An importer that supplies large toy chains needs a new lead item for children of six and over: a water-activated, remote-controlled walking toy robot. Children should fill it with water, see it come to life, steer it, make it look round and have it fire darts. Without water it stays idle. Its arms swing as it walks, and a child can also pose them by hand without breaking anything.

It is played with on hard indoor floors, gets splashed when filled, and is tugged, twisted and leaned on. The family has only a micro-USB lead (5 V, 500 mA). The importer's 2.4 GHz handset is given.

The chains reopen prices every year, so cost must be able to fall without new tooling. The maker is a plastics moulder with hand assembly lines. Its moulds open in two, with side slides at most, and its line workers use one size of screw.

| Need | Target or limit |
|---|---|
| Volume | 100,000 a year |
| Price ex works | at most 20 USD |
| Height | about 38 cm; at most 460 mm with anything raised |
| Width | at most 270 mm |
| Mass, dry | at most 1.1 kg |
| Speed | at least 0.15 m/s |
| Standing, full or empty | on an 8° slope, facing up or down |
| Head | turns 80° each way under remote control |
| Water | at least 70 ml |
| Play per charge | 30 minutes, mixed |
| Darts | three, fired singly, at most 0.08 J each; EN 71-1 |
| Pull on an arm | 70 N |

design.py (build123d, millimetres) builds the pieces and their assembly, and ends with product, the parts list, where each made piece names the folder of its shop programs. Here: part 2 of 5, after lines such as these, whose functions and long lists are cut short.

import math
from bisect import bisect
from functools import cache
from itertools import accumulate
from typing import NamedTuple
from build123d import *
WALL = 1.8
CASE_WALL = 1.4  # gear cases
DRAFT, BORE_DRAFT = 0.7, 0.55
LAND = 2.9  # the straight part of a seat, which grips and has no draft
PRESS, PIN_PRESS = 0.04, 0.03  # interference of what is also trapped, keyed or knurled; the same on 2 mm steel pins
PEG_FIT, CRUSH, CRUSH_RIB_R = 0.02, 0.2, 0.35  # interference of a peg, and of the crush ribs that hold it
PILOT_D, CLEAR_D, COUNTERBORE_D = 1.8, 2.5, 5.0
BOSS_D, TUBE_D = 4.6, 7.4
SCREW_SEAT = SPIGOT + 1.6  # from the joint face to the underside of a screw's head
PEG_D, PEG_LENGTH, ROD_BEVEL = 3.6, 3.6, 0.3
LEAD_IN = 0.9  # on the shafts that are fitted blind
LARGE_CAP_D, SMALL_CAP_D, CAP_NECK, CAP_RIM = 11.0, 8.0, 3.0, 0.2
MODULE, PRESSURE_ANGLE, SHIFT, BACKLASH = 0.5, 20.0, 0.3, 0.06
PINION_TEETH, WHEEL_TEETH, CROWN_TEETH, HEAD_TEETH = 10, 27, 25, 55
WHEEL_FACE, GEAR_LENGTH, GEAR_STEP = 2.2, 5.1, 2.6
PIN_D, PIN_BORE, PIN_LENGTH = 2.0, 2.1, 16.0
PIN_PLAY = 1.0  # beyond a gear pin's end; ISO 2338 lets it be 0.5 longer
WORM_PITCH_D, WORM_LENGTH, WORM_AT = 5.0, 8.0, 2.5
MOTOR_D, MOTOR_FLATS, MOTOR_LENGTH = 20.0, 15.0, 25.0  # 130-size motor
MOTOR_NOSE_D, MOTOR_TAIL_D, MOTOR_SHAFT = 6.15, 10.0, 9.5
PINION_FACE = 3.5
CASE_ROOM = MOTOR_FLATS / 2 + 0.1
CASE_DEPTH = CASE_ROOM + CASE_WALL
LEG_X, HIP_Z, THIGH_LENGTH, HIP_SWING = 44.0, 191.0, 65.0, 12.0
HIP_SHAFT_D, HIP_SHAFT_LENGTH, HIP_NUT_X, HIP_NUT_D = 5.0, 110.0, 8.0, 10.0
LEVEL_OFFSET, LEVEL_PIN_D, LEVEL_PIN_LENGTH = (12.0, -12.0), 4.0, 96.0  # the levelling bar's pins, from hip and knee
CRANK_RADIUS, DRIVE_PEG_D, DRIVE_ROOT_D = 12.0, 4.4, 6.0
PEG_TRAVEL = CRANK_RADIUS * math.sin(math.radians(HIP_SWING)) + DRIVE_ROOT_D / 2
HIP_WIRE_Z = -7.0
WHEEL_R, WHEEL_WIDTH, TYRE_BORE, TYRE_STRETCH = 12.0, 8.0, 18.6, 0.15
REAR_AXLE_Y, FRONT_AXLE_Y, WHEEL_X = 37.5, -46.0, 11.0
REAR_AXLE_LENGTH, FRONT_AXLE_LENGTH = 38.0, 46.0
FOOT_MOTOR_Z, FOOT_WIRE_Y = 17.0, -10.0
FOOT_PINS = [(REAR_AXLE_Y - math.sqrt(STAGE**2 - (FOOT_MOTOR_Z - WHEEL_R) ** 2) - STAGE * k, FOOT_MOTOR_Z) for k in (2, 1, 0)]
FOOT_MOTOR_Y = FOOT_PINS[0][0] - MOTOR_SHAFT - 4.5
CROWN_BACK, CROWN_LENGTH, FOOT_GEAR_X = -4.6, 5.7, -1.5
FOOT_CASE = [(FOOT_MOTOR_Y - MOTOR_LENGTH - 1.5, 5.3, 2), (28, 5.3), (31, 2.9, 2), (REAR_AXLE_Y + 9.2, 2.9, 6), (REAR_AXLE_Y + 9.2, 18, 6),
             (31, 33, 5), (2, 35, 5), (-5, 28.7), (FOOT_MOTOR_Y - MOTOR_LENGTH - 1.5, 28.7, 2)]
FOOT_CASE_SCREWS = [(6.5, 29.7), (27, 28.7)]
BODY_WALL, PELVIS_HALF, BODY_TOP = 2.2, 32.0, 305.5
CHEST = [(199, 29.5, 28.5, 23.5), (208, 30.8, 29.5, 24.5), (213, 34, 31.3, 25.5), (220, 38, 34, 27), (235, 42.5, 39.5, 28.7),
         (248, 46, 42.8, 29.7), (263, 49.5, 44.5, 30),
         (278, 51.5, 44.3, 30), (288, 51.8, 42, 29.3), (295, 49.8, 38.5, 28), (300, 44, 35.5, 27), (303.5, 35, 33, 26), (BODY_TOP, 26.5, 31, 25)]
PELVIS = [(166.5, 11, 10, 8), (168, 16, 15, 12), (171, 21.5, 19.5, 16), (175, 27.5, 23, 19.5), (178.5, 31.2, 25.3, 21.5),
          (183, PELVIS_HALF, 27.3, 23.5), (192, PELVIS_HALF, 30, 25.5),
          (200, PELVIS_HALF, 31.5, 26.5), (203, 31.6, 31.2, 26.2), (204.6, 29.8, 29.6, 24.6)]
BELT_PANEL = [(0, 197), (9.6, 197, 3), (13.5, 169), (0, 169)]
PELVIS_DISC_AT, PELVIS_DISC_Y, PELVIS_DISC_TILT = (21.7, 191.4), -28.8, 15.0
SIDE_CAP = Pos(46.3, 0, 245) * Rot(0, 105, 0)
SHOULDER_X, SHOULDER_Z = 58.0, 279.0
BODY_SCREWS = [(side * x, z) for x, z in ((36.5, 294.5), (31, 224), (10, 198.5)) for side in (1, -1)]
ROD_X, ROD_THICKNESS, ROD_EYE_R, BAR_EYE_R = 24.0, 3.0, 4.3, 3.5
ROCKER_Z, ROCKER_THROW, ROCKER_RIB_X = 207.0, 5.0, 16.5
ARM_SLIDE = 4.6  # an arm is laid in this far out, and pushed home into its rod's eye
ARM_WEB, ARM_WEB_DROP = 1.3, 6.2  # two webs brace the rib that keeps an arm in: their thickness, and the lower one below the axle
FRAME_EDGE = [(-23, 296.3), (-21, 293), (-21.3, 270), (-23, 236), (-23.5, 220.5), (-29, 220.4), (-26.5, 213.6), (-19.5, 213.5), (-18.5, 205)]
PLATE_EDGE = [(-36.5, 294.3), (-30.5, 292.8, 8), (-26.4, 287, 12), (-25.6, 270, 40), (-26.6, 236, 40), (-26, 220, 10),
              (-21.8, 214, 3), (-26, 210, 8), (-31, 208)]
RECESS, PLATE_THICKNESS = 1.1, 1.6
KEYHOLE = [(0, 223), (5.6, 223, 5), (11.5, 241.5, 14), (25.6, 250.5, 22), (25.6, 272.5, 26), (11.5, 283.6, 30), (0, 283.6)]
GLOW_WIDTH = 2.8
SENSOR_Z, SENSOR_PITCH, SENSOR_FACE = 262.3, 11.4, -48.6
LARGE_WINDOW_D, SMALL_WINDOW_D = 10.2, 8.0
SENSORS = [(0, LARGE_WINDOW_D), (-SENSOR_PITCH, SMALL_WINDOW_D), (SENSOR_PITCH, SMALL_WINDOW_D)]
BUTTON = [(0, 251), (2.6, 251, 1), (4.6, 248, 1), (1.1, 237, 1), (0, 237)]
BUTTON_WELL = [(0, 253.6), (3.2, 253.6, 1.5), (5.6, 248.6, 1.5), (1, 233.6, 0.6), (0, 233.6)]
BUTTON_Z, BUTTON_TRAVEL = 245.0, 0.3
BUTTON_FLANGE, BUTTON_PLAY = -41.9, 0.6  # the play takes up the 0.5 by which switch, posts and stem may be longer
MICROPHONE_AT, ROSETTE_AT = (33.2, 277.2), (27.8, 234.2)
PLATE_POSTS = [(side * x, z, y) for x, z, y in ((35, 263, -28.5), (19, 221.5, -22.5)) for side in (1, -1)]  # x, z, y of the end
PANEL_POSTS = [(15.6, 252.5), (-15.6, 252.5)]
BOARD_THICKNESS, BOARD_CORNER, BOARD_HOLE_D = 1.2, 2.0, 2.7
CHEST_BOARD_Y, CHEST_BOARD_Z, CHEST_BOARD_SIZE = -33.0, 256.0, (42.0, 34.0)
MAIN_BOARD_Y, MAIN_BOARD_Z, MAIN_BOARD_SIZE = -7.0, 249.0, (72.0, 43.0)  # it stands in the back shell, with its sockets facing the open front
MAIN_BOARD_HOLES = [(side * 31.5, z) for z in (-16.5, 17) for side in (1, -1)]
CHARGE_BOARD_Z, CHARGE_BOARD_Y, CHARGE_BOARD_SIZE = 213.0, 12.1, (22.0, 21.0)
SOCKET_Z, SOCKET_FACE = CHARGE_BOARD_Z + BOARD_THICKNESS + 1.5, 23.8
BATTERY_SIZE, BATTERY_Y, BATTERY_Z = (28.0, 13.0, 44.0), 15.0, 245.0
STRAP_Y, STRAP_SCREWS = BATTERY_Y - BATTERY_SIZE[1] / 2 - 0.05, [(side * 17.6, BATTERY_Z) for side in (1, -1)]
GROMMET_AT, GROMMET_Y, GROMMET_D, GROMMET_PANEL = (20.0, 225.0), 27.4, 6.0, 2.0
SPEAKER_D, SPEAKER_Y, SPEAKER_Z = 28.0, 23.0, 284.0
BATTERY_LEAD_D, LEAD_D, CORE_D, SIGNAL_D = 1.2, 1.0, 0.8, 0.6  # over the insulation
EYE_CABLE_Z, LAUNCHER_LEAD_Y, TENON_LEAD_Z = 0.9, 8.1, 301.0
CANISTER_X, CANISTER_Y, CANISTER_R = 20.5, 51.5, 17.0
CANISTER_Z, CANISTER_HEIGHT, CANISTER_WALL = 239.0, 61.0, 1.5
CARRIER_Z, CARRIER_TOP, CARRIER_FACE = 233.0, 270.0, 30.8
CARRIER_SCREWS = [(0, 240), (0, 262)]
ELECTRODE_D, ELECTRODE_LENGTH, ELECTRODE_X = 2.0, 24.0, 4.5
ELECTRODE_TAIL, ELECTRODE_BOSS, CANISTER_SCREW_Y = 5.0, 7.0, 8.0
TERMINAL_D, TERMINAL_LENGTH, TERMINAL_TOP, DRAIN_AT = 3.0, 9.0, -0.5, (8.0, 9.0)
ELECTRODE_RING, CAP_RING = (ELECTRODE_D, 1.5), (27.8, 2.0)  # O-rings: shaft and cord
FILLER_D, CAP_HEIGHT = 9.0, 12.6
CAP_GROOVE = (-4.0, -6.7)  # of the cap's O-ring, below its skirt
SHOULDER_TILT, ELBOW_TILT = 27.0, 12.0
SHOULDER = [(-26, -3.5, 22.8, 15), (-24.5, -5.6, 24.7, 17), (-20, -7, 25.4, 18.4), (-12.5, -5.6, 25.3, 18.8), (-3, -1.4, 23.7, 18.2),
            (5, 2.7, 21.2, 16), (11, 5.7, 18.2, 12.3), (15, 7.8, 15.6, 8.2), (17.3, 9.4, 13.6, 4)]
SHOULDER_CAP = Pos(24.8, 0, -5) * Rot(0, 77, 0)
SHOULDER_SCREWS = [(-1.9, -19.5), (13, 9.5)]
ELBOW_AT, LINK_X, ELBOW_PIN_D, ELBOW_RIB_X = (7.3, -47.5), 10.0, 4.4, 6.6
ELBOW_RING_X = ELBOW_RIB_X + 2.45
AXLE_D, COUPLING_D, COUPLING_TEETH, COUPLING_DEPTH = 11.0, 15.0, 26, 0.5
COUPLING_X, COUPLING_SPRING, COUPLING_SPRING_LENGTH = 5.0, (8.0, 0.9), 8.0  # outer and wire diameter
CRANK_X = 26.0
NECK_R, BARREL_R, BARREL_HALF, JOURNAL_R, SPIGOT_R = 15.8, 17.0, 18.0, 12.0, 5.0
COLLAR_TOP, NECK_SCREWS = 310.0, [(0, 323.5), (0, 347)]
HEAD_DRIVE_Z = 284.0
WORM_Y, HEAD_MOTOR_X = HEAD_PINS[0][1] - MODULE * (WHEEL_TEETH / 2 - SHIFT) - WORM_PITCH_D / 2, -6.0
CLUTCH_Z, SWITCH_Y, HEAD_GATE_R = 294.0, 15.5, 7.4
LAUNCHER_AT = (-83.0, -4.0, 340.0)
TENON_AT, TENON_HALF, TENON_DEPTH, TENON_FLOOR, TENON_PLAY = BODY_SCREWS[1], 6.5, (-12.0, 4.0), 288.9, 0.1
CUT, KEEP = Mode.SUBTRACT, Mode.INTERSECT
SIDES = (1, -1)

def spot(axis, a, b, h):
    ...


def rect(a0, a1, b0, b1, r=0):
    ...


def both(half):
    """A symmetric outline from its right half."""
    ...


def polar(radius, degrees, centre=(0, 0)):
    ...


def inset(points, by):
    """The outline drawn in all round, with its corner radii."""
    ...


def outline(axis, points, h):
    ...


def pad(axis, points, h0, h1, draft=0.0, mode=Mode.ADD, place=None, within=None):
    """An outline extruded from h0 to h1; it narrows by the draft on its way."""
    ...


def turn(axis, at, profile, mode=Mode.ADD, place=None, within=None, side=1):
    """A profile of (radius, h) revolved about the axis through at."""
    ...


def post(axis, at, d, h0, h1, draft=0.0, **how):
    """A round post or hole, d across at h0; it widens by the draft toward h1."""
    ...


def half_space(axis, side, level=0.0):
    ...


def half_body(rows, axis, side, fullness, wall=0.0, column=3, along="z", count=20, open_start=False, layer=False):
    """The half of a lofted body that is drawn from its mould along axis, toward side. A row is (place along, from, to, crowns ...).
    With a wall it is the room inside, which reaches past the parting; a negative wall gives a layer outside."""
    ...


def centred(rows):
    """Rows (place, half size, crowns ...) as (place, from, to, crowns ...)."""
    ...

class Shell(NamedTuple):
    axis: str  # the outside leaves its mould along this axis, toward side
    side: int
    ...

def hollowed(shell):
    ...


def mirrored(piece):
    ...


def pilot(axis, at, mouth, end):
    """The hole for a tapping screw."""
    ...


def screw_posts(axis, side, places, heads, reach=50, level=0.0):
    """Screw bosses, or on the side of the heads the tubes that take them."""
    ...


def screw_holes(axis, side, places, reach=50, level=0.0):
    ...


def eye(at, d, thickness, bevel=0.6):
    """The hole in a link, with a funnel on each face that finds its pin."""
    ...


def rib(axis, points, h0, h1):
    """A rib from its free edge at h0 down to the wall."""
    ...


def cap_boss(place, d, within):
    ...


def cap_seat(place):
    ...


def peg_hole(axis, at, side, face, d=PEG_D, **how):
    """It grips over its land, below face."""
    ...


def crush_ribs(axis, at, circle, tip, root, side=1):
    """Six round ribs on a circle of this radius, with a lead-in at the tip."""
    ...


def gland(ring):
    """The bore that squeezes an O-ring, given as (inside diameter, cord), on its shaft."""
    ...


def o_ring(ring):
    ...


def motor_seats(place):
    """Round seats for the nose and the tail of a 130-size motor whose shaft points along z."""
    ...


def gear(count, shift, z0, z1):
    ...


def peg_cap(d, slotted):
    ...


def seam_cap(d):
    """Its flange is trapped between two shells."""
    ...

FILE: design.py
def make_shin_cap():
    return peg_cap(LARGE_CAP_D, False)


def make_stud_cap():
    return peg_cap(SMALL_CAP_D, True)


def make_large_seam_cap():
    return seam_cap(LARGE_CAP_D)


def make_small_seam_cap():
    return seam_cap(SMALL_CAP_D)


def steel_rod(d, length, bevel=ROD_BEVEL):
    with BuildPart() as part:
        Cylinder(d / 2, length, align=(Align.CENTER, Align.CENTER, Align.MIN))
        chamfer(part.edges().filter_by(GeomType.CIRCLE), bevel)
    return part.part


def make_hip_shaft():  # knurled where it sits in the right side of the pelvis
    return steel_rod(HIP_SHAFT_D, HIP_SHAFT_LENGTH, LEAD_IN)


def make_level_pin():  # knurled where it sits in the left side of the pelvis
    return steel_rod(LEVEL_PIN_D, LEVEL_PIN_LENGTH, LEAD_IN)


def make_push_nut():
    with BuildPart() as part:
        r = (HIP_SHAFT_D - PRESS) / 2
        turn("z", (0, 0), [(HIP_NUT_D / 2, 0), (HIP_NUT_D / 2, 0.3), (r + 0.9, 0.3), (r + 0.3, 1.3), (r, 1.3), (r, 0.6), (r + 0.7, 0)])
    return part.part


# ---------------------------------------------------------------- Motors, gears and the foot drive

def make_motor():
    with BuildPart() as part:
        post("z", (0, 0), MOTOR_D, -MOTOR_LENGTH, 0)
        Box(MOTOR_FLATS, MOTOR_D + 1, 3 * MOTOR_LENGTH, mode=KEEP)
        post("z", (0, 0), MOTOR_NOSE_D, 0, 1.6)
        post("z", (0, 0), MOTOR_TAIL_D, -MOTOR_LENGTH, -MOTOR_LENGTH - 2)
        turn("z", (0, 0), [(0, 2), (1.03, 2), (1.03, -3), (6.2, -3), (6.2, -21), (1.03, -21), (1.03, -25.5), (0, -25.5)], mode=CUT)
    return part.part


def make_motor_rotor():
    with BuildPart() as part:
        turn("z", (0, 0), [(0, MOTOR_SHAFT), (0.8, MOTOR_SHAFT), (1, MOTOR_SHAFT - 0.2), (1, -3.1), (2, -3.1), (2, -5),
                           (5.9, -5), (5.9, -16), (2, -16), (2, -20.9), (1, -20.9), (1, -25), (0, -25)])
    return part.part


def bore(d, z0, z1):
    """A bore with a lead-in at each end."""
    turn("z", (0, 0), [(0, z0), (d / 2 + 0.3, z0), (d / 2, z0 + 0.3), (d / 2, z1 - 0.3), (d / 2 + 0.3, z1), (0, z1)], mode=CUT)


def make_motor_pinion():
    with BuildPart() as part:
        gear(PINION_TEETH, SHIFT, 0, PINION_FACE)
        bore(PIN_D - PIN_PRESS, 0, PINION_FACE)
    return part.part


def make_compound_gear():
    with BuildPart() as part:
        gear(WHEEL_TEETH, -SHIFT, 0, WHEEL_FACE)
        gear(PINION_TEETH, SHIFT, WHEEL_FACE, GEAR_LENGTH)
        bore(PIN_BORE, 0, GEAR_LENGTH)
    return part.part


def make_crown_gear():
    pitch_line = -CROWN_BACK - MODULE * (PINION_TEETH / 2 + SHIFT)
    root, tip = pitch_line - 0.65, pitch_line + 0.4
    with BuildPart() as part:
        post("z", (0, 0), 14.2, 0, root)
        tooth = Solid.make_loft([outline("x", [(-foot, root - 0.1), (foot, root - 0.1), (top, tip), (-top, tip)], r).outer_wire()
                                 for r, foot, top in ((5.9, 0.48, 0.16), (7.0, 0.68, 0.1))], ruled=True)
        with PolarLocations(0, CROWN_TEETH):
            add(tooth)
        gear(PINION_TEETH, SHIFT, root, CROWN_LENGTH)
        bore(PIN_BORE, 0, CROWN_LENGTH)
    return part.part


def make_axle_gear():
    with BuildPart() as part:
        gear(WHEEL_TEETH, -SHIFT, 0, WHEEL_FACE)
        post("z", (0, 0), 4, -4, 0, 1)
        bore(PIN_D - PIN_PRESS, -4, WHEEL_FACE)
    return part.part


def make_worm():
    lead, r = math.pi * MODULE, WORM_PITCH_D / 2
    with BuildPart() as part:
        post("z", (0, 0), 2 * r - 1.3, 0, WORM_LENGTH)
        thread = outline("y", [(r - 0.8, 0.08), (r + 0.45, 0.535), (r + 0.45, 0.895), (r - 0.8, 1.35)], 0)
        one_turn = Solid.sweep(thread, Wire([Edge.make_helix(lead, lead, r)]), is_frenet=True)
        with Locations([(0, 0, lead * k) for k in range(4)]):
            add(one_turn)
        bore(PIN_D - PIN_PRESS, 0, WORM_LENGTH)
    return part.part


def make_gear_pin():
    return steel_rod(PIN_D, PIN_LENGTH, 0.2)


def make_rear_axle():
    """Knurled under its gear and wheels."""
    return steel_rod(PIN_D, REAR_AXLE_LENGTH)


def make_front_axle():
    """Knurled under its wheels."""
    return steel_rod(PIN_D, FRONT_AXLE_LENGTH)


def wheel(r):
    with BuildPart() as part:
        half = WHEEL_WIDTH / 2
        turn("z", (0, 0), [(0, 0), (2.4, 0), (2.5, half - 0.8), (r - 1.6, half - 0.8), (r - 1.5, 0), (r - 0.06, 0, 0.5),
                           (r, half), (r - 0.06, WHEEL_WIDTH, 0.5),
                           (r - 1.5, WHEEL_WIDTH), (r - 1.6, half + 0.8), (2.5, half + 0.8), (2.4, WHEEL_WIDTH), (0, WHEEL_WIDTH)])
        bore(PIN_D - PIN_PRESS, 0, WHEEL_WIDTH)
    return part.part


def make_drive_wheel():
    return wheel(TYRE_BORE / 2 + TYRE_STRETCH)


def make_free_wheel():
    return wheel(WHEEL_R)


def make_tyre():
    with BuildPart() as part:
        turn("z", (0, 0), [(TYRE_BORE / 2, 0), (WHEEL_R - 0.05, 0, 1), (WHEEL_R, WHEEL_WIDTH / 2), (WHEEL_R - 0.05, WHEEL_WIDTH, 1),
                           (TYRE_BORE / 2, WHEEL_WIDTH), (TYRE_BORE / 2 - 0.05, WHEEL_WIDTH / 2)])
    return part.part


def pin_seat(axis, at, side, level=0.0, **how):
    """A gear pin is pressed home in the case, and slips into the cover with room beyond its end."""
    r, end = (PIN_D + (-PIN_PRESS if side > 0 else 0.12)) / 2, PIN_LENGTH / 2 + PIN_PLAY * (side > 0)
    turn(axis, at, [(0, end), (r, end), (r, end - LAND), (r + 0.12, -4), (0, -4)], side=side, place=Pos(spot(axis, 0, 0, level)), **how)


def pin_pads(axis, pins, level=0.0):
    """On the outside of a case, over the ends of its pins."""
    for at in pins:
        post(axis, at, PIN_D + 2.4, level + CASE_DEPTH + PIN_PLAY, level + CASE_DEPTH - 0.5, 15)


def pin_bosses(axis, side, pins, spans, level=0.0):
    """Bosses that stand 0.15 off the ends of each gear and take its pin."""
    for at, span in zip(pins, spans):
        post(axis, at, 4.0, level + span[side > 0] + side * 0.15, level + side * CASE_DEPTH, DRAFT)


FOOT_MOTOR = Pos(0, FOOT_MOTOR_Y, FOOT_MOTOR_Z) * Rot(-90, 0, 0)


@cache
def foot_case_shell(side):
    spans = [(CROWN_BACK, CROWN_BACK + CROWN_LENGTH), *((x := FOOT_GEAR_X + GEAR_STEP * k, x + GEAR_LENGTH) for k in range(2))]
    axle, axle_gear = (REAR_AXLE_Y, WHEEL_R), FOOT_GEAR_X + 2 * GEAR_STEP
    tail = FOOT_MOTOR_Y - MOTOR_LENGTH
    with BuildPart() as skin:
        pad("x", FOOT_CASE, 0, side * CASE_DEPTH, DRAFT)
        pin_pads("x", FOOT_PINS * (side > 0))
    with BuildPart() as room:
        pad("x", inset(FOOT_CASE, CASE_WALL - 0.1), -side, side * CASE_ROOM, DRAFT)
        post("z", (0, 0), MOTOR_TAIL_D + 0.1, 1 - MOTOR_LENGTH, -MOTOR_LENGTH - 3, place=FOOT_MOTOR)
        pad("x", rect(tail + 0.5, tail + 4.5, 26, 30), -side, side * 4, 2)  # the motor's leads
        for at in FOOT_PINS:
            pin_seat("x", at, side)
    with BuildPart() as fittings:
        rib("x", rect(FOOT_MOTOR_Y + 0.2, FOOT_MOTOR_Y + 1.4, 6, 33), 0, side * CASE_DEPTH)
        motor_seats(FOOT_MOTOR)
        screw_posts("x", side, FOOT_CASE_SCREWS, heads=-1, reach=CASE_DEPTH)
        pin_bosses("x", side, [*FOOT_PINS, axle], [*spans, (axle_gear - 4, axle_gear + WHEEL_FACE)])
        for at in FOOT_PINS:
            pin_seat("x", at, side, mode=CUT)
    with BuildPart() as openings:
        post("x", axle, PIN_D + 0.1, -side, side * (CASE_DEPTH + 1), BORE_DRAFT)
        if side < 0:
            screw_holes("x", side, FOOT_CASE_SCREWS, CASE_DEPTH + 1)
    return Shell("x", side, skin.part, room.part, fittings.part, openings.part)


def make_foot_gear_case():
    return hollowed(foot_case_shell(1))


def make_foot_gear_cover():
    return hollowed(foot_case_shell(-1))


# ---------------------------------------------------------------- Body

@cache
def chest_body(side, wall=0.0):
    return half_body(centred(CHEST), "y", side, (2.8, 2.8), wall, 3 if side < 0 else 4, count=22, open_start=wall > 0, layer=wall < BODY_WALL)


@cache
def pelvis_body(side, wall=0.0):
    return half_body(centred(PELVIS), "y", side, (3.6, 3.6), wall, 3 if side < 0 else 4, count=18)


def ahead_of(edge, grow=0.0):
    """The outline of what lies in front of an edge that is given from top to bottom."""
    lean = 0.5 if grow else -0.5
    return inset([(-70, edge[0][1] + lean), *edge, (-70, edge[-1][1] - lean)], -grow)


def either_side(place):
    """A place on the left, and the same on the right."""
    return place, Rot(0, 0, 180) * place


def pelvis_disc_place(side):
    return Pos(side * PELVIS_DISC_AT[0], PELVIS_DISC_Y, PELVIS_DISC_AT[1]) * Rot(0, 90 - side * 90, 0)


def socket_tube(at, end):
    """A cup inside the front shell: a post of the chest parts stands in it, and a screw holds it from behind."""
    post("y", at, TUBE_D, end + 1.6, -50, DRAFT)


def socket_hole(at, end):
    post("y", at, BOSS_D + 0.3, end, -55, DRAFT)
    post("y", at, CLEAR_D, end + 1.6, end - 1)


def hip_pins(hand):
    """The holes into which hip shaft and level pin are pressed."""
    r, mouth = (HIP_SHAFT_D - PRESS) / 2, PELVIS_HALF - 0.4
    return [turn("x", (0, HIP_Z), [(0, 24), (r, 24), (r, mouth - 0.5), (r + 0.5, mouth), (r + 0.5, 80), (0, 80)], Mode.PRIVATE, side=hand),
            post("x", (LEVEL_OFFSET[0], HIP_Z + LEVEL_OFFSET[1]), LEVEL_PIN_D - PRESS, hand * 24, hand * 80, mode=Mode.PRIVATE)]


def tenon_socket(side):
    """Three ribs box the bracket's tenon in under the shoulder; the body's screw clamps it between its tube and a fourth."""
    x, half, floor = TENON_AT[0], TENON_HALF + TENON_PLAY, TENON_FLOOR - TENON_PLAY
    for x0, x1, top in ((x - half - 1.3, x - half, BODY_TOP), (x + half, x + half + 1.3, BODY_TOP), (x - half - 0.6, x + half + 0.6, floor)):
        rib("y", rect(x0, x1, floor - 1.3, top), 0, side * 50)
    pad("y", rect(x, x + half + 3, TENON_LEAD_Z - 1.5, TENON_LEAD_Z + 1.2), 0, side * 2.6, DRAFT, mode=CUT)  # the launcher's leads
    if side < 0:
        rib("y", rect(x - half - 0.6, x + half + 0.6, TENON_AT[1] - 0.6, TENON_AT[1] + 0.6), TENON_DEPTH[0], -50)
        pad("y", rect(x - 2, x + 2, floor - 2, floor + 0.5), 0, LAUNCHER_AT[1] - 2.4, DRAFT, mode=CUT)  # room for the bracket's gate scar

@cache
def body_shell(side):
    half, reach = half_space("y", side), side * 50
    with BuildPart() as skin:
        add(chest_body(side))
        if side < 0:
            with BuildPart(mode=CUT):
                pad("x", ahead_of(FRAME_EDGE, 0.1), -60, 60)
                add(chest_body(side, RECESS), mode=CUT)
            with BuildPart():
                add(pelvis_body(side, -0.9))
                pad("y", both(BELT_PANEL), -5, -40, DRAFT, mode=KEEP)
        add(pelvis_body(side))
        for hand in SIDES:
            turn("x", (0, SHOULDER_Z), [(0, 40), (21.5, 40), (20.5, 52.4, 2), (18, 53), (17, SHOULDER_X - 0.8, 1), (5, SHOULDER_X - 0.25),
                                        (0, SHOULDER_X - 0.25)], side=hand, within=half)
            if side < 0:
                post("y", (0, 0), 12.6, 0, 7, 8, place=pelvis_disc_place(hand) * Rot(0, 0, PELVIS_DISC_TILT))
        for place in either_side(SIDE_CAP):
            cap_boss(place, LARGE_CAP_D, half)
        if side > 0:
            pad("y", rect(-12, 12, CARRIER_Z + 1, CARRIER_TOP - 1, 3), CARRIER_FACE - 0.1, 26, -10)  # seat of the backpack
            eave = both([(0, SOCKET_Z + 7), (8, SOCKET_Z + 4), (8, SOCKET_Z + 5.3), (0, SOCKET_Z + 8.3)])
            pad("y", eave, 30.5, 25, -DRAFT)  # sheds drips past the charging socket
            for hand in SIDES:
                post("y", (hand * GROMMET_AT[0], GROMMET_AT[1]), GROMMET_D + 6, GROMMET_Y, 22.5, 8)
    with BuildPart() as room:
        add(chest_body(side, BODY_WALL))
        add(pelvis_body(side, BODY_WALL))
        post("z", (0, 0), 2 * JOURNAL_R - 3.6, BODY_TOP - 4, BODY_TOP + 1)
        pad("y", rect(-15.8, 15.8, BODY_TOP - 4, BODY_TOP + 1), -side, side * 3.1, 1)  # the collar's hooks
        slot = TENON_HALF + TENON_PLAY + 0.2
        pad("y", rect(TENON_AT[0] - slot, TENON_AT[0] + slot, 296, BODY_TOP + 1), -side, TENON_DEPTH[side > 0] + side * TENON_PLAY, BORE_DRAFT)
        for hand in SIDES:
            turn("x", (0, SHOULDER_Z), [(0, 35), (18.5, 35), (18, 50), (15, 51), (14.6, SHOULDER_X - 2.85), (AXLE_D / 2 + 0.15, SHOULDER_X - 2.4),
                                        (AXLE_D / 2 + 0.15, SHOULDER_X + 1), (0, SHOULDER_X + 1)], side=hand)
            if side < 0:  # the edges of these windows stop the hips
                pad("y", rect(hand * 25, hand * (PELVIS_HALF + 1), HIP_Z - PEG_TRAVEL, HIP_Z + PEG_TRAVEL), -CRANK_RADIUS - 3.6, 1, -BORE_DRAFT)
                pad("y", rect(hand * 25, hand * (PELVIS_HALF + 1), HIP_Z + HIP_WIRE_Z - 0.6, HIP_Z), 1, -1.8)
            else:
                post("y", (hand * GROMMET_AT[0], GROMMET_AT[1]), GROMMET_D + 3.4, GROMMET_Y - GROMMET_PANEL, 20, DRAFT)
            post("x", (0, HIP_Z + HIP_WIRE_Z - 0.6), 3.8, hand * 25, hand * (PELVIS_HALF + 1))
        for place in either_side(SIDE_CAP):
            cap_seat(place)
        for at in CARRIER_SCREWS * (side > 0):
            post("y", at, COUNTERBORE_D, CARRIER_FACE - SCREW_SEAT, 20, DRAFT)
    with BuildPart() as fittings:
        bearing = CRANK_X + 5.2 + ARM_SLIDE * (side > 0)  # the front shell's half keeps the arm in
        for hand in SIDES * (side < 0):  # its webs lead a pull on the arm into the shoulder; the upper one is level with the tenon's floor
            for top in (SHOULDER_Z - ARM_WEB_DROP, TENON_FLOOR - TENON_PLAY):
                rib("y", rect(*sorted((hand * bearing, hand * SHOULDER_X)), top - ARM_WEB, top), 0, reach)
        tenon_socket(side)
        screw_posts("y", side, BODY_SCREWS, heads=1)
        for hand in SIDES:
            rib("y", rect(*sorted((hand * bearing, hand * (bearing + 1.4))), SHOULDER_Z - 8, SHOULDER_Z + 9), 0, reach)
            post("x", (0, SHOULDER_Z), AXLE_D - 0.3, hand * (bearing - 1), hand * (bearing + 2.4), mode=CUT)
            rib("y", rect(hand * ROCKER_RIB_X - 0.7, hand * ROCKER_RIB_X + 0.7, HIP_Z - 4.5, ROCKER_Z + 4.5), 0, reach)
            for z in (HEAD_DRIVE_Z - CASE_DEPTH - 0.75, HEAD_DRIVE_Z + CASE_DEPTH + 0.75):  # ledges of the head drive
                rib("y", rect(hand * 17.5 - 2.5, hand * 17.5 + 2.5, z - 0.6, z + 0.6), -30 if side < 0 else 4, reach)
        post("x", (0, ROCKER_Z), 4.3, -20, 20, mode=CUT)
        post("x", (0, HIP_Z), HIP_SHAFT_D + 0.2, -20, 20, mode=CUT)
        if side < 0:
            for x, z, end in PLATE_POSTS:
                socket_tube((x, z), end)
            for at in PANEL_POSTS:
                socket_tube(at, CHEST_BOARD_Y - 1.6)
            for hand in SIDES:  # stops of the head, and props of its drive
                with BuildPart():
                    rib("y", rect(hand * 10.5 - 1.5, hand * 10.5 + 1.5, 298.6, BODY_TOP - 1), -2.3, reach)
                    post("z", (0, 0), 2 * JOURNAL_R + 0.4, 301, BODY_TOP, mode=CUT)
                rib("y", rect(hand * 4 + 1.4, hand * 4 + 2.6, HEAD_DRIVE_Z - 6, HEAD_DRIVE_Z + 6), WORM_Y - 11.7, reach)
            post("y", (4, CHARGE_BOARD_Z + 0.6), 4.4, CHARGE_BOARD_Y - CHARGE_BOARD_SIZE[1] / 2 - 0.15, reach, BORE_DRAFT)  # takes the push of the plug
            for x in (-24.8, HEAD_MOTOR_X + MOTOR_LENGTH + 2.3):
                rib("y", rect(x - 0.6, x + 0.6, HEAD_DRIVE_Z + 5.5, HEAD_DRIVE_Z + 9), -20, reach)
        else:
            w, d, h = BATTERY_SIZE
            for hand in SIDES:
                post("x", (0, HIP_Z), 8.6, hand * (PELVIS_HALF - 5), hand * (PELVIS_HALF - 0.3))  # eye of the hip shaft
                rib("y", rect(hand * (PELVIS_HALF - 5.05), hand * (PELVIS_HALF - 0.3), HIP_Z - 4.35, HIP_Z + 4.35), 0, reach)
                rib("y", rect(hand * (w / 2 + 0.9) - 0.6, hand * (w / 2 + 0.9) + 0.6, BATTERY_Z - 15, BATTERY_Z + 15), BATTERY_Y - 3, reach)
                rib("y", rect(hand * 8 - 0.7, hand * 8 + 0.7, BATTERY_Z - 19, BATTERY_Z + 19), BATTERY_Y + d / 2 + 1, reach)
                rib("y", rect(-4.5, 4.5, BATTERY_Z + hand * (h / 2 + 0.3), BATTERY_Z + hand * (h / 2 + 2.1 + 0.6 * hand)), BATTERY_Y - 3, reach)
                rib("y", rect(hand * 10.8 - 1.4, hand * 10.8 + 1.4, CHARGE_BOARD_Z - 1.4, CHARGE_BOARD_Z + BOARD_THICKNESS + 1.4), 10, reach)
                rib("y", rect(hand * 17.5 - 0.6, hand * 17.5 + 0.6, HEAD_DRIVE_Z - 9.5, HEAD_DRIVE_Z + 9.5), 10.9, reach)
                rib("y", rect(hand * 4 - 0.7, hand * 4 + 0.7, HEAD_DRIVE_Z + CASE_DEPTH + 8.2, BODY_TOP - 1), SWITCH_Y - 2.3, reach)  # over the centre switch
            for at, end in (*(((x, MAIN_BOARD_Z + z), MAIN_BOARD_Y) for x, z in MAIN_BOARD_HOLES), *((at, STRAP_Y) for at in STRAP_SCREWS)):
                post("y", at, BOSS_D, end, reach, BORE_DRAFT)
                pilot("y", at, end, end + 10)
            rib("y", rect(-7.4, 7.4, SOCKET_Z - 5.6, SOCKET_Z + 6, 2), CHARGE_BOARD_Y + CHARGE_BOARD_SIZE[1] / 2 + 0.1, reach)
            slot, end = rect(-CHARGE_BOARD_SIZE[0] / 2, CHARGE_BOARD_SIZE[0] / 2, CHARGE_BOARD_Z + PRESS / 2,
                             CHARGE_BOARD_Z + BOARD_THICKNESS - PRESS / 2), CHARGE_BOARD_Y + CHARGE_BOARD_SIZE[1] / 2
            pad("y", slot, end - LAND, end, mode=CUT)
            pad("y", slot, end - LAND, 0, -DRAFT, mode=CUT)
            turn("y", (0, SPEAKER_Z), [(SPEAKER_D / 2 + 0.1, SPEAKER_Y - 2), (SPEAKER_D / 2 + 1.2, SPEAKER_Y - 2), (SPEAKER_D / 2 + 1.4, 32),
                                       (SPEAKER_D / 2 - 1.2, 32), (SPEAKER_D / 2 - 1, SPEAKER_Y), (SPEAKER_D / 2 + 0.05, SPEAKER_Y)])
    with BuildPart() as openings:
        if side < 0:
            pad("y", rect(-10.5, 10.5, 238, 255.5, 2), -36.5, -55, -DRAFT)  # the button
            pad("y", both([(0, 267.8), (15, 267.8, 1), (15, 272, 2), (8, 276.5, 3), (0, 276.5)]), -36.5, -55, -DRAFT)  # the glow LEDs
            for x, d in SENSORS:  # each window is trapped on the rim of its hole
                post("y", (x, SENSOR_Z), d - 1.9, -36.5, -55, DRAFT)
            for x, z, end in PLATE_POSTS:
                socket_hole((x, z), end)
            for at in PANEL_POSTS:
                socket_hole(at, CHEST_BOARD_Y - 1.6)
            post("y", MICROPHONE_AT, 9.2, -30, -50, DRAFT)
            pad("y", rect(-2, 2, FRAME_EDGE[-1][1] - 0.9, FRAME_EDGE[-1][1] + 0.2), -28.2, -31, -DRAFT)  # room for the frame's gate scar
            for hand in SIDES:
                peg_hole("y", (hand * PELVIS_DISC_AT[0], PELVIS_DISC_AT[1]), side, -PELVIS_DISC_Y - 0.9, 6)
        else:
            screw_holes("y", side, BODY_SCREWS, 40)
            for at in CARRIER_SCREWS:
                post("y", at, CLEAR_D, CARRIER_FACE - 4.5, 35)
            for r, count in ((0, 1), (4.5, 6), (9, 12)):  # speaker grille
                for k in range(count):
                    post("y", polar(r, 360 * k / count, (0, SPEAKER_Z)), 2, 25, 35)
            post("y", (0, SPEAKER_Z - SPEAKER_D / 2 + 2.3), 2, 25, 35)  # drains the room before the speaker, whose glued rim shuts it off
            pad("y", rect(-4.6, 4.6, SOCKET_Z - 2, SOCKET_Z + 2, 1), 21, 32, -DRAFT)
            pad("y", rect(-5.8, 5.8, SOCKET_Z - 4.4, SOCKET_Z + 4.4, 1), SOCKET_FACE, 32, -DRAFT)  # for a micro-USB plug's 10.6 x 8.5 grip
            for hand in SIDES:
                post("y", (hand * GROMMET_AT[0], GROMMET_AT[1]), GROMMET_D, 21, 35)  # passes the plug of the electrodes' leads
    with BuildPart() as side_cores:
        for hand in SIDES:
            add(hip_pins(hand))
    return Shell("y", side, skin.part, room.part, fittings.part, openings.part, side_cores.part if side > 0 else None)


def make_body_front():
    return hollowed(body_shell(-1))


def make_body_back():
    return hollowed(body_shell(1))


@cache
def frame_shell():
    with BuildPart() as skin:
        add(chest_body(-1))
        pad("x", ahead_of(FRAME_EDGE), -60, 60, mode=KEEP)
    with BuildPart() as openings:
        pad("y", both([(0, 215), (21.8, 215, 3), (22.6, 229, 8), (40, 258, 6), (40, 288, 8), (0, 288)]), -20, -55, -DRAFT)
    return Shell("y", -1, skin.part, chest_body(-1, RECESS - 0.1), None, openings.part)


def make_chest_frame():
    return hollowed(frame_shell())


def chest_post(at, end):
    post("y", at, BOSS_D, end, -55, BORE_DRAFT)
    pilot("y", at, end, end - 16)


@cache
def plate_shell():
    face = -0.1 - PLATE_THICKNESS
    with BuildPart() as relief:
        for hand in SIDES:
            x, z = hand * ROSETTE_AT[0], ROSETTE_AT[1]
            turn("y", (x, z), [(3.5, -20), (5.2, -20), (4.9, -50), (3.8, -50)])
            pad("y", rect(x - 0.6, x + 0.6, z - 4.2, z + 4.2), -20, -50)
            pad("y", [(hand * a, b, r) for a, b, r in ((28, 230, 0), (30.8, 224, 8), (30, 215, 0), (31.4, 215, 0), (32.3, 224, 9), (29.4, 230.4, 0))],
                -20, -50)
        add(chest_body(-1, face - 0.6), mode=KEEP)
    with BuildPart() as blades:
        for angle in (90, 210, 330):
            pad("y", [(2.6, 0, 0.6), (5.4, -2.1, 4), (10.2, 0, 0.6), (5.4, 2.1, 4)], -25, -50,
                place=Pos(MICROPHONE_AT[0], 0, MICROPHONE_AT[1]) * Rot(0, -angle, 0))
        add(chest_body(-1, face + 0.45), mode=CUT)
    with BuildPart() as skin:
        add(chest_body(-1, face))
        add(relief.part)
        add(blades.part, mode=CUT)
        pad("x", ahead_of(PLATE_EDGE), -60, 60, mode=KEEP)
    with BuildPart() as fittings:
        for x, z, end in PLATE_POSTS:
            chest_post((x, z), end)
        turn("y", MICROPHONE_AT, [(3.06, LAND - 37), (3.3, -33), (4.2, -33), (4.35, -45), (1.5, -45), (1.6, -37), (3.06, -37)])
        crush_ribs("y", MICROPHONE_AT, 3 - CRUSH / 2 + CRUSH_RIB_R, LAND - 37, -37.5)
    with BuildPart() as openings:
        pad("y", inset(both(KEYHOLE), -0.03), -30, -55, -BORE_DRAFT)
        post("y", MICROPHONE_AT, 2.3, -36, -50, DRAFT)
    return Shell("y", -1, skin.part, chest_body(-1, -0.1), fittings.part, openings.part, lining=chest_body(-1, -0.7))


def make_chest_plate():
    return hollowed(plate_shell())


@cache
def guide_shell():
    with BuildPart() as skin:
        add(chest_body(-1, -2.2))
        pad("y", both(KEYHOLE), -30, -55, BORE_DRAFT, mode=KEEP)
    with BuildPart() as openings:
        pad("y", inset(both(KEYHOLE), 4.3), -30, -55, -BORE_DRAFT)
    return Shell("y", -1, skin.part, chest_body(-1, RECESS - 0.1), None, openings.part)


def make_light_guide():
    return hollowed(guide_shell())


@cache
def panel_shell():
    with BuildPart() as crest:
        add(chest_body(-1, -4.5))
        pad("y", both([(0, 232), (2.4, 232, 2), (7, 249, 3), (18.3, 254, 10), (18.3, 268, 18), (8, 276, 22), (0, 276)]), -30, -55, DRAFT, mode=KEEP)
        pad("y", both(BUTTON_WELL), -40, -55, -DRAFT, mode=CUT)
    with BuildPart() as skin:
        add(chest_body(-1, -3.7))
        pad("y", inset(both(KEYHOLE), GLOW_WIDTH), -30, -55, BORE_DRAFT, mode=KEEP)
        add(crest.part)
    with BuildPart() as fittings:
        for at in PANEL_POSTS:
            chest_post(at, CHEST_BOARD_Y - 1.6)
        pad("y", rect(-15.5, 15.5, SENSOR_Z - 4.2, SENSOR_Z + 5.8, 4), SENSOR_FACE + 2.4, -55, -DRAFT)
        pad("y", inset(both(BUTTON), -1.4), BUTTON_FLANGE - BUTTON_PLAY, -55, -DRAFT)
    with BuildPart() as openings:
        for x, d in SENSORS:
            post("y", (x, SENSOR_Z), d - PRESS, SENSOR_FACE + 2.5, -55)
        pad("y", inset(both(BUTTON), -0.1), BUTTON_FLANGE, -55, -BORE_DRAFT)
    return Shell("y", -1, skin.part, chest_body(-1, -2.3), fittings.part, openings.part, lining=chest_body(-1, -3))


def make_sensor_panel():
    return hollowed(panel_shell())


def window(d):
    with BuildPart() as part:
        r = d / 2
        turn("z", (0, 0), [(0, 1.3), (r * 0.3, 1.3, 6), (r - 1.2, 0.3), (r - 0.8, 0.8, 0.4), (r, 0.7, 0.4), (r, -2.4),
                           (r + 0.6, -2.4), (r + 0.6, -5), (r - 1.2, -5), (r - 1.3, -0.9), (r * 0.3, 0), (0, 0)])
    return part.part


def make_large_window():
    return window(LARGE_WINDOW_D)


def make_small_window():
    return window(SMALL_WINDOW_D)


SHROUD_TOP = CHEST_BOARD_Y - SENSOR_FACE - 1
SHROUD_TUBES = [((x, 0), 2.4 if x else 4.6, d / 2 - 1.45) for x, d in SENSORS]  # place, radius of the foot's bore, radius of the neck


def shroud_bores():
    return [turn("z", at, [(0, 0), (foot, 0), (foot - 0.1, 6.5), (neck - 0.92, 6.5), (neck - 1, SHROUD_TOP), (0, SHROUD_TOP)], Mode.PRIVATE)
            for at, foot, neck in SHROUD_TUBES]


def make_sensor_shroud():  # its black tubes run from the chest board into the windows, and keep the emitters' light off the receiver
    with BuildPart() as part:
        pad("z", rect(-SENSOR_PITCH, SENSOR_PITCH, -0.7, 0.7), 0, 6.4, DRAFT)
        for at, foot, neck in SHROUD_TUBES:
            turn("z", at, [(0, 0), (foot + 1.1, 0), (foot + 1, 7.6), (neck + 0.08, 7.6), (neck, SHROUD_TOP), (0, SHROUD_TOP)])
        add(shroud_bores(), mode=CUT)
    return part.part


def make_battery_strap():
    with BuildPart() as part:
        with BuildSketch():
            RectangleRounded(2 * STRAP_SCREWS[0][0] + 6.4, 16, 3)
            with Locations([(x, 0) for x, _ in STRAP_SCREWS]):
                Circle(CLEAR_D / 2, mode=CUT)
        extrude(amount=WALL)
    return part.part


def make_power_button():
    with BuildPart() as part:
        pad("y", both(BUTTON), BUTTON_FLANGE, -50, DRAFT)
        pad("x", [(-49, 252), (-46.2, 236), (-55, 236), (-55, 252)], -6, 6, mode=CUT)
        pad("y", inset(both(BUTTON), -1.1), BUTTON_FLANGE, BUTTON_FLANGE + 1)
        pad("y", both([(0, 249.8), (2.2, 249.8, 0.5), (3.3, 247.8, 0.5), (1.3, 241.2, 0.4), (0, 241.2)]), BUTTON_FLANGE + 1, -45.4, DRAFT, mode=CUT)
        post("y", (0, BUTTON_Z), 2.1, CHEST_BOARD_Y - 5, -45.6, DRAFT)
    return part.part


def make_pelvis_disc():
    with BuildPart() as part:
        tilt = Rot(0, 0, PELVIS_DISC_TILT)
        turn("y", (0, 0), [(0, -0.05), (5.3, -0.05), (5, -1.3, 0.5), (2.9, -1.9), (0, -1.9)], place=tilt)
        for k in range(16):  # the ticks round its face
            pad("x", [(0, 0), (-0.8, -0.8), (-0.8, 0.8)], -0.2, 3.2, mode=CUT, place=tilt * Rot(0, 22.5 * k, 0) * Pos(2.9, -1.95, 0) * Rot(0, 0, 27))
        turn("y", (0, 0), [(0, -1.5), (3.06, -1.5), (3 + PEG_FIT / 2, 0.9), (3 + PEG_FIT / 2, 0.9 + LAND), (2.7, 4.3), (0, 4.3)],
             within=half_space("y", 1, -0.6).moved(tilt))
        with BuildPart():
            crush_ribs("y", (0, 0), 3 + CRUSH / 2 - CRUSH_RIB_R, 0.9 + LAND, -1.5)
            add(half_space("y", 1, -0.5).moved(tilt), mode=KEEP)
        post("y", (0, 0), 3.8, -4, 4.3, -DRAFT, mode=CUT)
    return part.part


def hook_window(hand):
    return pad("z", rect(hand * 15.45, hand * 17.55, -3.05, 3.05), BODY_TOP - 2.45, COLLAR_TOP, -1.6, mode=Mode.PRIVATE)


def make_collar():
    with BuildPart() as part:
        sections = ((BODY_TOP + 0.1, 25, 31, 25), (BODY_TOP + 1.1, 24.8, 30.7, 24.8), (BODY_TOP + 2.6, 22.8, 26.3, 22.6),
                    (COLLAR_TOP - 0.4, 19, 19.5, 19))
        for stretch in (sections[:2], sections[1:]):
            for z, half, front, back in stretch:
                with BuildSketch(Plane.XY.offset(z)):
                    with Locations((0, (back - front) / 2)):
                        Ellipse(half, (front + back) / 2)
            loft()
        turn("z", (0, 0), [(JOURNAL_R + 1.9, BODY_TOP), (JOURNAL_R + 2, COLLAR_TOP - 2), (18.4, COLLAR_TOP - 2), (21.8, BODY_TOP)], mode=CUT)
        for hand in SIDES:
            add(hook_window(hand), mode=CUT)
            pad("y", [(hand * x, z) for x, z in ((13.6, COLLAR_TOP - 1), (15.3, COLLAR_TOP - 1), (15.5, BODY_TOP - 2.4),
                                                 (17.4, BODY_TOP - 2.4), (17.4, BODY_TOP - 3.8), (13.8, BODY_TOP - 3.8))], -2.9, 2.9)
        post("z", (0, 0), 2 * JOURNAL_R + 0.3, COLLAR_TOP, BODY_TOP - 5, DRAFT, mode=CUT)
    return part.part


def make_rocker():  # its opposed pins make the legs swing against each other
    with BuildPart() as part:
        web = ROD_X - ROD_THICKNESS / 2 - 0.3
        post("x", (0, 0), 4, -web, web)
        for hand in SIDES:
            pad("z", rect(hand * (ROCKER_RIB_X + 1.2), hand * web, hand * 3, -hand * (ROCKER_THROW + 2.2), 0.8), -2.1, 2.1)
            turn("x", (-hand * ROCKER_THROW, 0), [(0, web - 1), (1.5, web - 1), (1.5, web + 3.8), (1.1, web + 4.2), (0, web + 4.2)], side=hand)
    return part.part


def make_push_rod():  # from the thigh's peg to the shoulder crank
    top, slot = (2 * CRANK_RADIUS, SHOULDER_Z - HIP_Z), (CRANK_RADIUS, ROCKER_Z - HIP_Z)
    with BuildPart() as part:
        with BuildSketch(Plane.YZ):
            Polygon((-2.5, 0), (2.5, 0), (slot[0] - 2, slot[1]), (slot[0] - 8, slot[1]), align=None)
            Polygon((slot[0] - 3, slot[1]), (slot[0] + 3, slot[1]), (top[0] + 2.3, top[1]), (top[0] - 2.3, top[1]), align=None)
            with Locations((0, 0), top):
                Circle(ROD_EYE_R)
            with Locations(slot):
                SlotCenterToCenter(2 * ROCKER_THROW + 1.5, 7.6)
                SlotCenterToCenter(2 * ROCKER_THROW + 1.5, 3.2, mode=CUT)
        extrude(amount=ROD_THICKNESS / 2, both=True)
        for at in ((0, 0), top):
            eye(at, DRIVE_PEG_D + 0.14, ROD_THICKNESS)
    return part.part


# ---------------------------------------------------------------- Backpack

def make_carrier():
    with BuildPart() as part:
        for hand in SIDES:
            turn("z", (hand * CANISTER_X, CANISTER_Y),
                 [(0, CARRIER_Z), (CANISTER_R + 1.2, CARRIER_Z, 2.5), (CANISTER_R + 1.7, CARRIER_TOP), (0, CARRIER_TOP)])
        back = [(0, 0), (10.6, 0), (14.2, 5.4), (12.2, 6.6), (9.3, 2.2), (2.6, 2.2), (2.6, 9), (0, 9)]
        pad("z", both(back), CARRIER_TOP, CARRIER_Z + 1, BORE_DRAFT, place=Pos(0, CARRIER_FACE, 0))
        pad("z", rect(-3.4, 3.4, CANISTER_Y - 1, CANISTER_Y + 1), CARRIER_TOP, CARRIER_Z + 3, BORE_DRAFT)
        for hand in SIDES:
            at, seat = (hand * CANISTER_X, CANISTER_Y), CANISTER_R - 0.6
            turn("z", at, [(0, CARRIER_Z + 1.7), (seat - 1, CARRIER_Z + 1.7), (seat - 0.9, CANISTER_Z), (seat + 0.15, CANISTER_Z),
                           (CANISTER_R + 0.05, CARRIER_TOP), (0, CARRIER_TOP)], mode=CUT)
            post("z", (at[0] + hand * DRAIN_AT[0], at[1] + DRAIN_AT[1]), 4, CARRIER_Z, CARRIER_Z + 2, mode=CUT)  # drains away from body and leads
            for k in SIDES:  # each electrode's tail stands in a dry tower, where its terminal is pushed on from below
                tower, r = (at[0] + k * ELECTRODE_X, at[1]), TERMINAL_D / 2 + 0.15
                post("z", tower, TERMINAL_D + 3.2, CANISTER_Z, CARRIER_Z + 1, DRAFT)
                turn("z", tower, [(0, CARRIER_Z), (r + 0.4, CARRIER_Z), (r + 0.06, CARRIER_Z + 0.4), (r, CANISTER_Z - 0.5), (r + 0.5, CANISTER_Z),
                                  (0, CANISTER_Z)], mode=CUT)
            screw_at = (at[0], at[1] + CANISTER_SCREW_Y)
            post("z", screw_at, TUBE_D, CANISTER_Z, CARRIER_Z + 1, DRAFT)
            post("z", screw_at, CLEAR_D, CANISTER_Z, CANISTER_Z - 2, mode=CUT)
            post("z", screw_at, COUNTERBORE_D, CANISTER_Z - 1.6, CARRIER_Z, DRAFT, mode=CUT)
        for at in CARRIER_SCREWS:
            post("y", at, PILOT_D, CARRIER_FACE - 1, CARRIER_FACE + 8, mode=CUT)
    return part.part


def make_canister():
    with BuildPart() as part:
        seat, r = CANISTER_R - 0.6, CANISTER_R
        mouth = gland(CAP_RING) / 2
        turn("z", (0, 0), [(0, 0), (seat - 0.4, 0), (seat, 0.5), (r, CANISTER_HEIGHT), (mouth + 0.35, CANISTER_HEIGHT),
                           (mouth + 0.06, CANISTER_HEIGHT - 0.8), (mouth, CANISTER_HEIGHT + CAP_GROOVE[0]), (mouth, CANISTER_HEIGHT + CAP_GROOVE[0] - LAND),
                           (seat - CANISTER_WALL - 0.1, CANISTER_WALL, 1), (0, CANISTER_WALL)])
        for hand in SIDES:
            post("z", (hand * ELECTRODE_X, 0), gland(ELECTRODE_RING) + 2.3, ELECTRODE_BOSS, 1, 1)
            post("z", (hand * ELECTRODE_X, 0), ELECTRODE_D - PIN_PRESS, 0, ELECTRODE_BOSS, mode=CUT)
            post("z", (hand * ELECTRODE_X, 0), gland(ELECTRODE_RING), ELECTRODE_BOSS - 2.1, ELECTRODE_BOSS, mode=CUT)
        post("z", (0, CANISTER_SCREW_Y), BOSS_D, 8.6, 1, 1)
        pilot("z", (0, CANISTER_SCREW_Y), 0, 7.2)  # blind
    return part.part


def make_canister_cap():
    """The O-ring in the groove of its spigot seals in the canister's mouth, and holds it there."""
    with BuildPart() as part:
        r, spigot, land = CANISTER_R + 0.15, CAP_RING[0] / 2, gland(CAP_RING) / 2 - 0.2
        (top, bottom), end = CAP_GROOVE, CAP_GROOVE[1] - 1.4
        turn("z", (0, 0), [(r + 0.45, -3.5), (r + 1.55, -3.5), (r + 1.45, 3, 0.8), (r - 0.45, 3.2), (14.5, 9.6, 9), (8.6, 10.6),
                           (8.4, CAP_HEIGHT, 0.6), (FILLER_D / 2, CAP_HEIGHT), (FILLER_D / 2, CAP_HEIGHT - LAND), (FILLER_D / 2 - 0.05, 8),
                           (6.4, 8), (6.5, 8.9),
                           (12.2, 8, 5), (12.5, 3), (12.65, end), (land - 0.5, end), (land - 0.05, end + 0.5), (land - 0.05, bottom),
                           (spigot, bottom), (spigot, top), (land, top), (land + 0.06, 0), (r + 0.38, 0)])
        for side in SIDES:  # two flats on the groove's lower wall leave room for the core beside the slides
            pad("z", rect(-10, 10, side * (spigot + 0.1), side * (land + 1)), end, bottom + 0.5, mode=CUT)
        with PolarLocations(0, 6):
            add(pad("z", rect(8, 12.8, -1.5, 1.5, 0.6), 11, 8.8, -3, mode=Mode.PRIVATE))
    return part.part


def make_filler_plug():
    with BuildPart() as part:
        turn("z", (0, 0), [(0, 2.2), (7.2, 2.2, 1), (7.4, 0), (FILLER_D / 2 + 0.25, 0), (FILLER_D / 2 + 0.25, -LAND),
                           (FILLER_D / 2 - 0.5, -4), (2.6, -4), (2.4, 0), (0, 0)])
    return part.part


def make_electrode():  # knurled in its boss, below the seal
    return steel_rod(ELECTRODE_D, ELECTRODE_LENGTH)


def make_terminal():  # crimped socket contact, from its mouth
    with BuildPart() as part:
        turn("z", (0, 0), [(0, -TERMINAL_LENGTH), (0.9, -TERMINAL_LENGTH), (0.9, -6), (TERMINAL_D / 2, -5.6), (TERMINAL_D / 2, 0), (1.25, 0),
                           ((ELECTRODE_D - PIN_PRESS) / 2, -0.4), ((ELECTRODE_D - PIN_PRESS) / 2, -5.2), (0, -5.2)])
    return part.part


def make_grommet():  # from the outer face of its panel; it closes on two leads
    with BuildPart() as part:
        r, inner = GROMMET_D / 2, -GROMMET_PANEL
        turn("z", (0, 0), [(LEAD_D, 1.2), (r + 1.3, 1.2, 0.6), (r + 1.3, 0), (r + 0.02, 0), (r + 0.02, inner), (r + 1.3, inner),
                           (r + 0.3, inner - 1.2), (LEAD_D, inner - 1.2)])
    return part.part


def make_cap_seal():
    return o_ring(CAP_RING)


def make_electrode_seal():
    return o_ring(ELECTRODE_RING)


# ---------------------------------------------------------------- Arms (the left one; +x is its outer side)

ON_AXLE = Rot(0, SHOULDER_TILT, 0)  # the shoulder's axle, in the tilted axes of its shells
ON_ELBOW = Pos(ELBOW_AT[0], 0, ELBOW_AT[1]) * Rot(0, SHOULDER_TILT - ELBOW_TILT, 0)
SHOULDER_FLOOR = SHOULDER[0][0]
SPRING_SEAT_X = COUPLING_X + COUPLING_DEPTH + 1.5 + COUPLING_SPRING_LENGTH

@cache
def shoulder_shell(side):
    half = half_space("y", side)
    with BuildPart() as skin:
        add(half_body(SHOULDER, "y", side, (4.0, 3.0), count=16))
        turn("x", (0, 0), [(0, -0.1), (8.5, 0.15), (9.2, 2), (0, 2)], place=ON_AXLE, within=half)
        cap_boss(SHOULDER_CAP, LARGE_CAP_D, half)
    with BuildPart() as room:
        add(half_body(SHOULDER, "y", side, (4.0, 3.0), WALL, count=16))
        turn("x", (0, 0), [(0, -1), (AXLE_D / 2 + 0.12, -1), (AXLE_D / 2 + 0.12, 2.4), (COUPLING_D / 2 + 0.4, 2.4),
                           (COUPLING_D / 2 + 0.4, 8), (0, 8)], place=ON_AXLE)
        pad("y", rect(LINK_X - 7.1, LINK_X + 7.1, SHOULDER_FLOOR - 1, SHOULDER_FLOOR + 3), -side, side * 6.1, DRAFT)
        cap_seat(SHOULDER_CAP)
    with BuildPart() as fittings:
        screw_posts("y", side, SHOULDER_SCREWS, heads=1, reach=20)
        pad("y", rect(SPRING_SEAT_X, SPRING_SEAT_X + 1.8, -5, 5), 0, side * 20, -BORE_DRAFT, place=ON_AXLE)
        pad("z", [(SPRING_SEAT_X - 0.1, 0), (SPRING_SEAT_X + 0.9, 0), (SPRING_SEAT_X - 0.1, side * 2)], -6, 6, mode=CUT, place=ON_AXLE)  # ramp for the spring
        pad("y", rect(SPRING_SEAT_X + 1, SPRING_SEAT_X + 4.6, 0.2, 1.8), 0, side * 20, -BORE_DRAFT, place=ON_AXLE)  # gusset of the spring's seat
        pad("y", rect(COUPLING_X + 0.4, COUPLING_X + 6, -2.6, 2.6), side * (COUPLING_D / 2 + 0.3), side * 20, -BORE_DRAFT, place=ON_AXLE)
        pad("y", rect(COUPLING_X, COUPLING_X + 4.4, -1.3, 1.3), 0, side * 20, BORE_DRAFT, mode=CUT, place=ON_AXLE)  # keyway of the coupling
    with BuildPart() as openings:
        screw_holes("y", side, SHOULDER_SCREWS, 22)
    return Shell("y", side, skin.part, room.part, fittings.part, openings.part if side > 0 else None)


@cache
def make_left_shoulder_front():
    return hollowed(shoulder_shell(-1))


@cache
def make_left_shoulder_back():
    return hollowed(shoulder_shell(1))


def make_right_shoulder_front():
    return mirrored(make_left_shoulder_front())


def make_right_shoulder_back():
    return mirrored(make_left_shoulder_back())


def face_teeth(level, way, phase):
    """The shallow teeth of the slip coupling, standing on a face at level."""
    half = math.pi / COUPLING_TEETH
    flanks = [outline("x", [(-r * half * 0.88, level - way * 0.1), (r * half * 0.88, level - way * 0.1),
                            (r * half * 0.1, level + way * (COUPLING_DEPTH - 0.04)),
                            (-r * half * 0.1, level + way * (COUPLING_DEPTH - 0.04))], r).outer_wire() for r in (5.2, COUPLING_D / 2 - 0.2)]
    with PolarLocations(0, COUPLING_TEETH, phase):
        add(Solid.make_loft(flanks, ruled=True))


def make_shoulder_axle():  # along z, from the face of the shoulder
    end = CRANK_X + 1.6 - SHOULDER_X
    with BuildPart() as part:
        turn("z", (0, 0), [(0, end), (3.7, end), (4, end + 0.3), (4, end + 3.2), (AXLE_D / 2 - 0.3, end + 3.2), (AXLE_D / 2, 2.5),
                           (COUPLING_D / 2, 2.5), (COUPLING_D / 2, COUPLING_X),
                           (3.9, COUPLING_X), (3.4, end + 7), (0, end + 7)])
        for hand in SIDES:
            pad("z", rect(hand * 2.7, hand * 5, -5, 5), end, end + 3.2, mode=CUT)
        post("z", (0, 0), PILOT_D, end, end + 7, mode=CUT)
        face_teeth(COUPLING_X, 1, 0)
    return part.part


def make_shoulder_crank():
    with BuildPart() as part:
        with BuildSketch():
            Circle(6.5)
            with Locations((0, CRANK_RADIUS / 2)):
                SlotCenterToCenter(CRANK_RADIUS, 7.6, rotation=90)
        extrude(amount=2.6)
        post("z", (0, 0), 12.4, 4.8, 2, 1)
        post("z", (0, 0), 8.1, 1.6, 5, mode=CUT, within=pad("z", rect(-2.74, 2.74, -5, 5), 0, 6, mode=Mode.PRIVATE))
        post("z", (0, 0), CLEAR_D, 0, 2, mode=CUT)
        turn("z", (0, CRANK_RADIUS), [(0, 1), (DRIVE_PEG_D / 2, 1), (DRIVE_PEG_D / 2, -4.2), (1.7, -4.8), (0, -4.8)])
    return part.part


def make_slip_coupling():
    face = COUPLING_X + COUPLING_DEPTH
    with BuildPart() as part:
        turn("z", (0, 0), [(0, face), (COUPLING_D / 2, face), (COUPLING_D / 2, face + 3), (COUPLING_SPRING[0] / 2 + 0.3, face + 3),
                           (COUPLING_SPRING[0] / 2 + 0.2, face + 1.5), (0, face + 1.5)])
        for hand in SIDES:
            pad("z", rect(-1.1, 1.1, hand * 7, hand * 10), face, face + 3)
        turn("z", (0, 0), [(2.7, face), (3.75, face), (3.7, face - 3.5), (3.4, face - 4), (2.75, face - 4)])  # its pilot runs in the axle's bore
        face_teeth(face, -1, 180 / COUPLING_TEETH)
    return part.part


def coil(outer, wire, length):
    with BuildPart() as part:
        turn("z", (0, 0), rect(outer / 2 - wire, outer / 2, 0, length))
    return part.part


def make_coupling_spring():
    return coil(*COUPLING_SPRING, COUPLING_SPRING_LENGTH)


def link_loft(rows, **how):
    return Solid.make_loft([Wire.make_ellipse(wide / 2, deep / 2, Plane((x, 0, z))) for z, x, wide, deep in rows], **how)


def link_core():
    return link_loft([(0, LINK_X, 11.6, 9.4), (-32, 9.7, 9.6, 7.6), (-38, 9.2, 6, 4.2), (-43, 8.6, 3.6, 2)], ruled=True)


def make_elbow_link():
    with BuildPart() as part:
        add(link_loft([(SHOULDER_FLOOR - 0.2, LINK_X, 20, 17), (-32, 9.5, 16, 13.4), (-38, 9.1, 12.4, 9.2), (-43.5, 8.3, 11.8, 6.4),
                       (ELBOW_AT[1], ELBOW_AT[0], 11.4, 5.2)]))
        pad("x", [(0, SHOULDER_FLOOR - 0.22), (10, SHOULDER_FLOOR - 0.4), (0, SHOULDER_FLOOR + 1), (-10, SHOULDER_FLOOR - 0.4)], -5, 25, mode=CUT)
        for side in SIDES:
            pad("y", rect(LINK_X - 7, LINK_X + 7, SHOULDER_FLOOR - 0.5, SHOULDER_FLOOR + 2.3), 0, side * 6, DRAFT)
            pad("y", rect(LINK_X - 7.3, LINK_X + 8.6, SHOULDER_FLOOR + 2.15, SHOULDER_FLOOR + 3.6), 0, side * 8, DRAFT)
            r, collar, bead = ELBOW_PIN_D / 2, ELBOW_RIB_X - 0.3, ELBOW_RING_X + 0.9
            turn("x", (0, 0), [(0, 0), (3.1, 0), (3.1, collar), (r, collar), (r, bead), (r + 0.4, bead + 0.1), (r + 0.4, bead + 0.5),
                               (r - 0.2, bead + 1.1), (0, bead + 1.1)], side=side, place=ON_ELBOW)
        add(link_core(), mode=CUT)
    return part.part
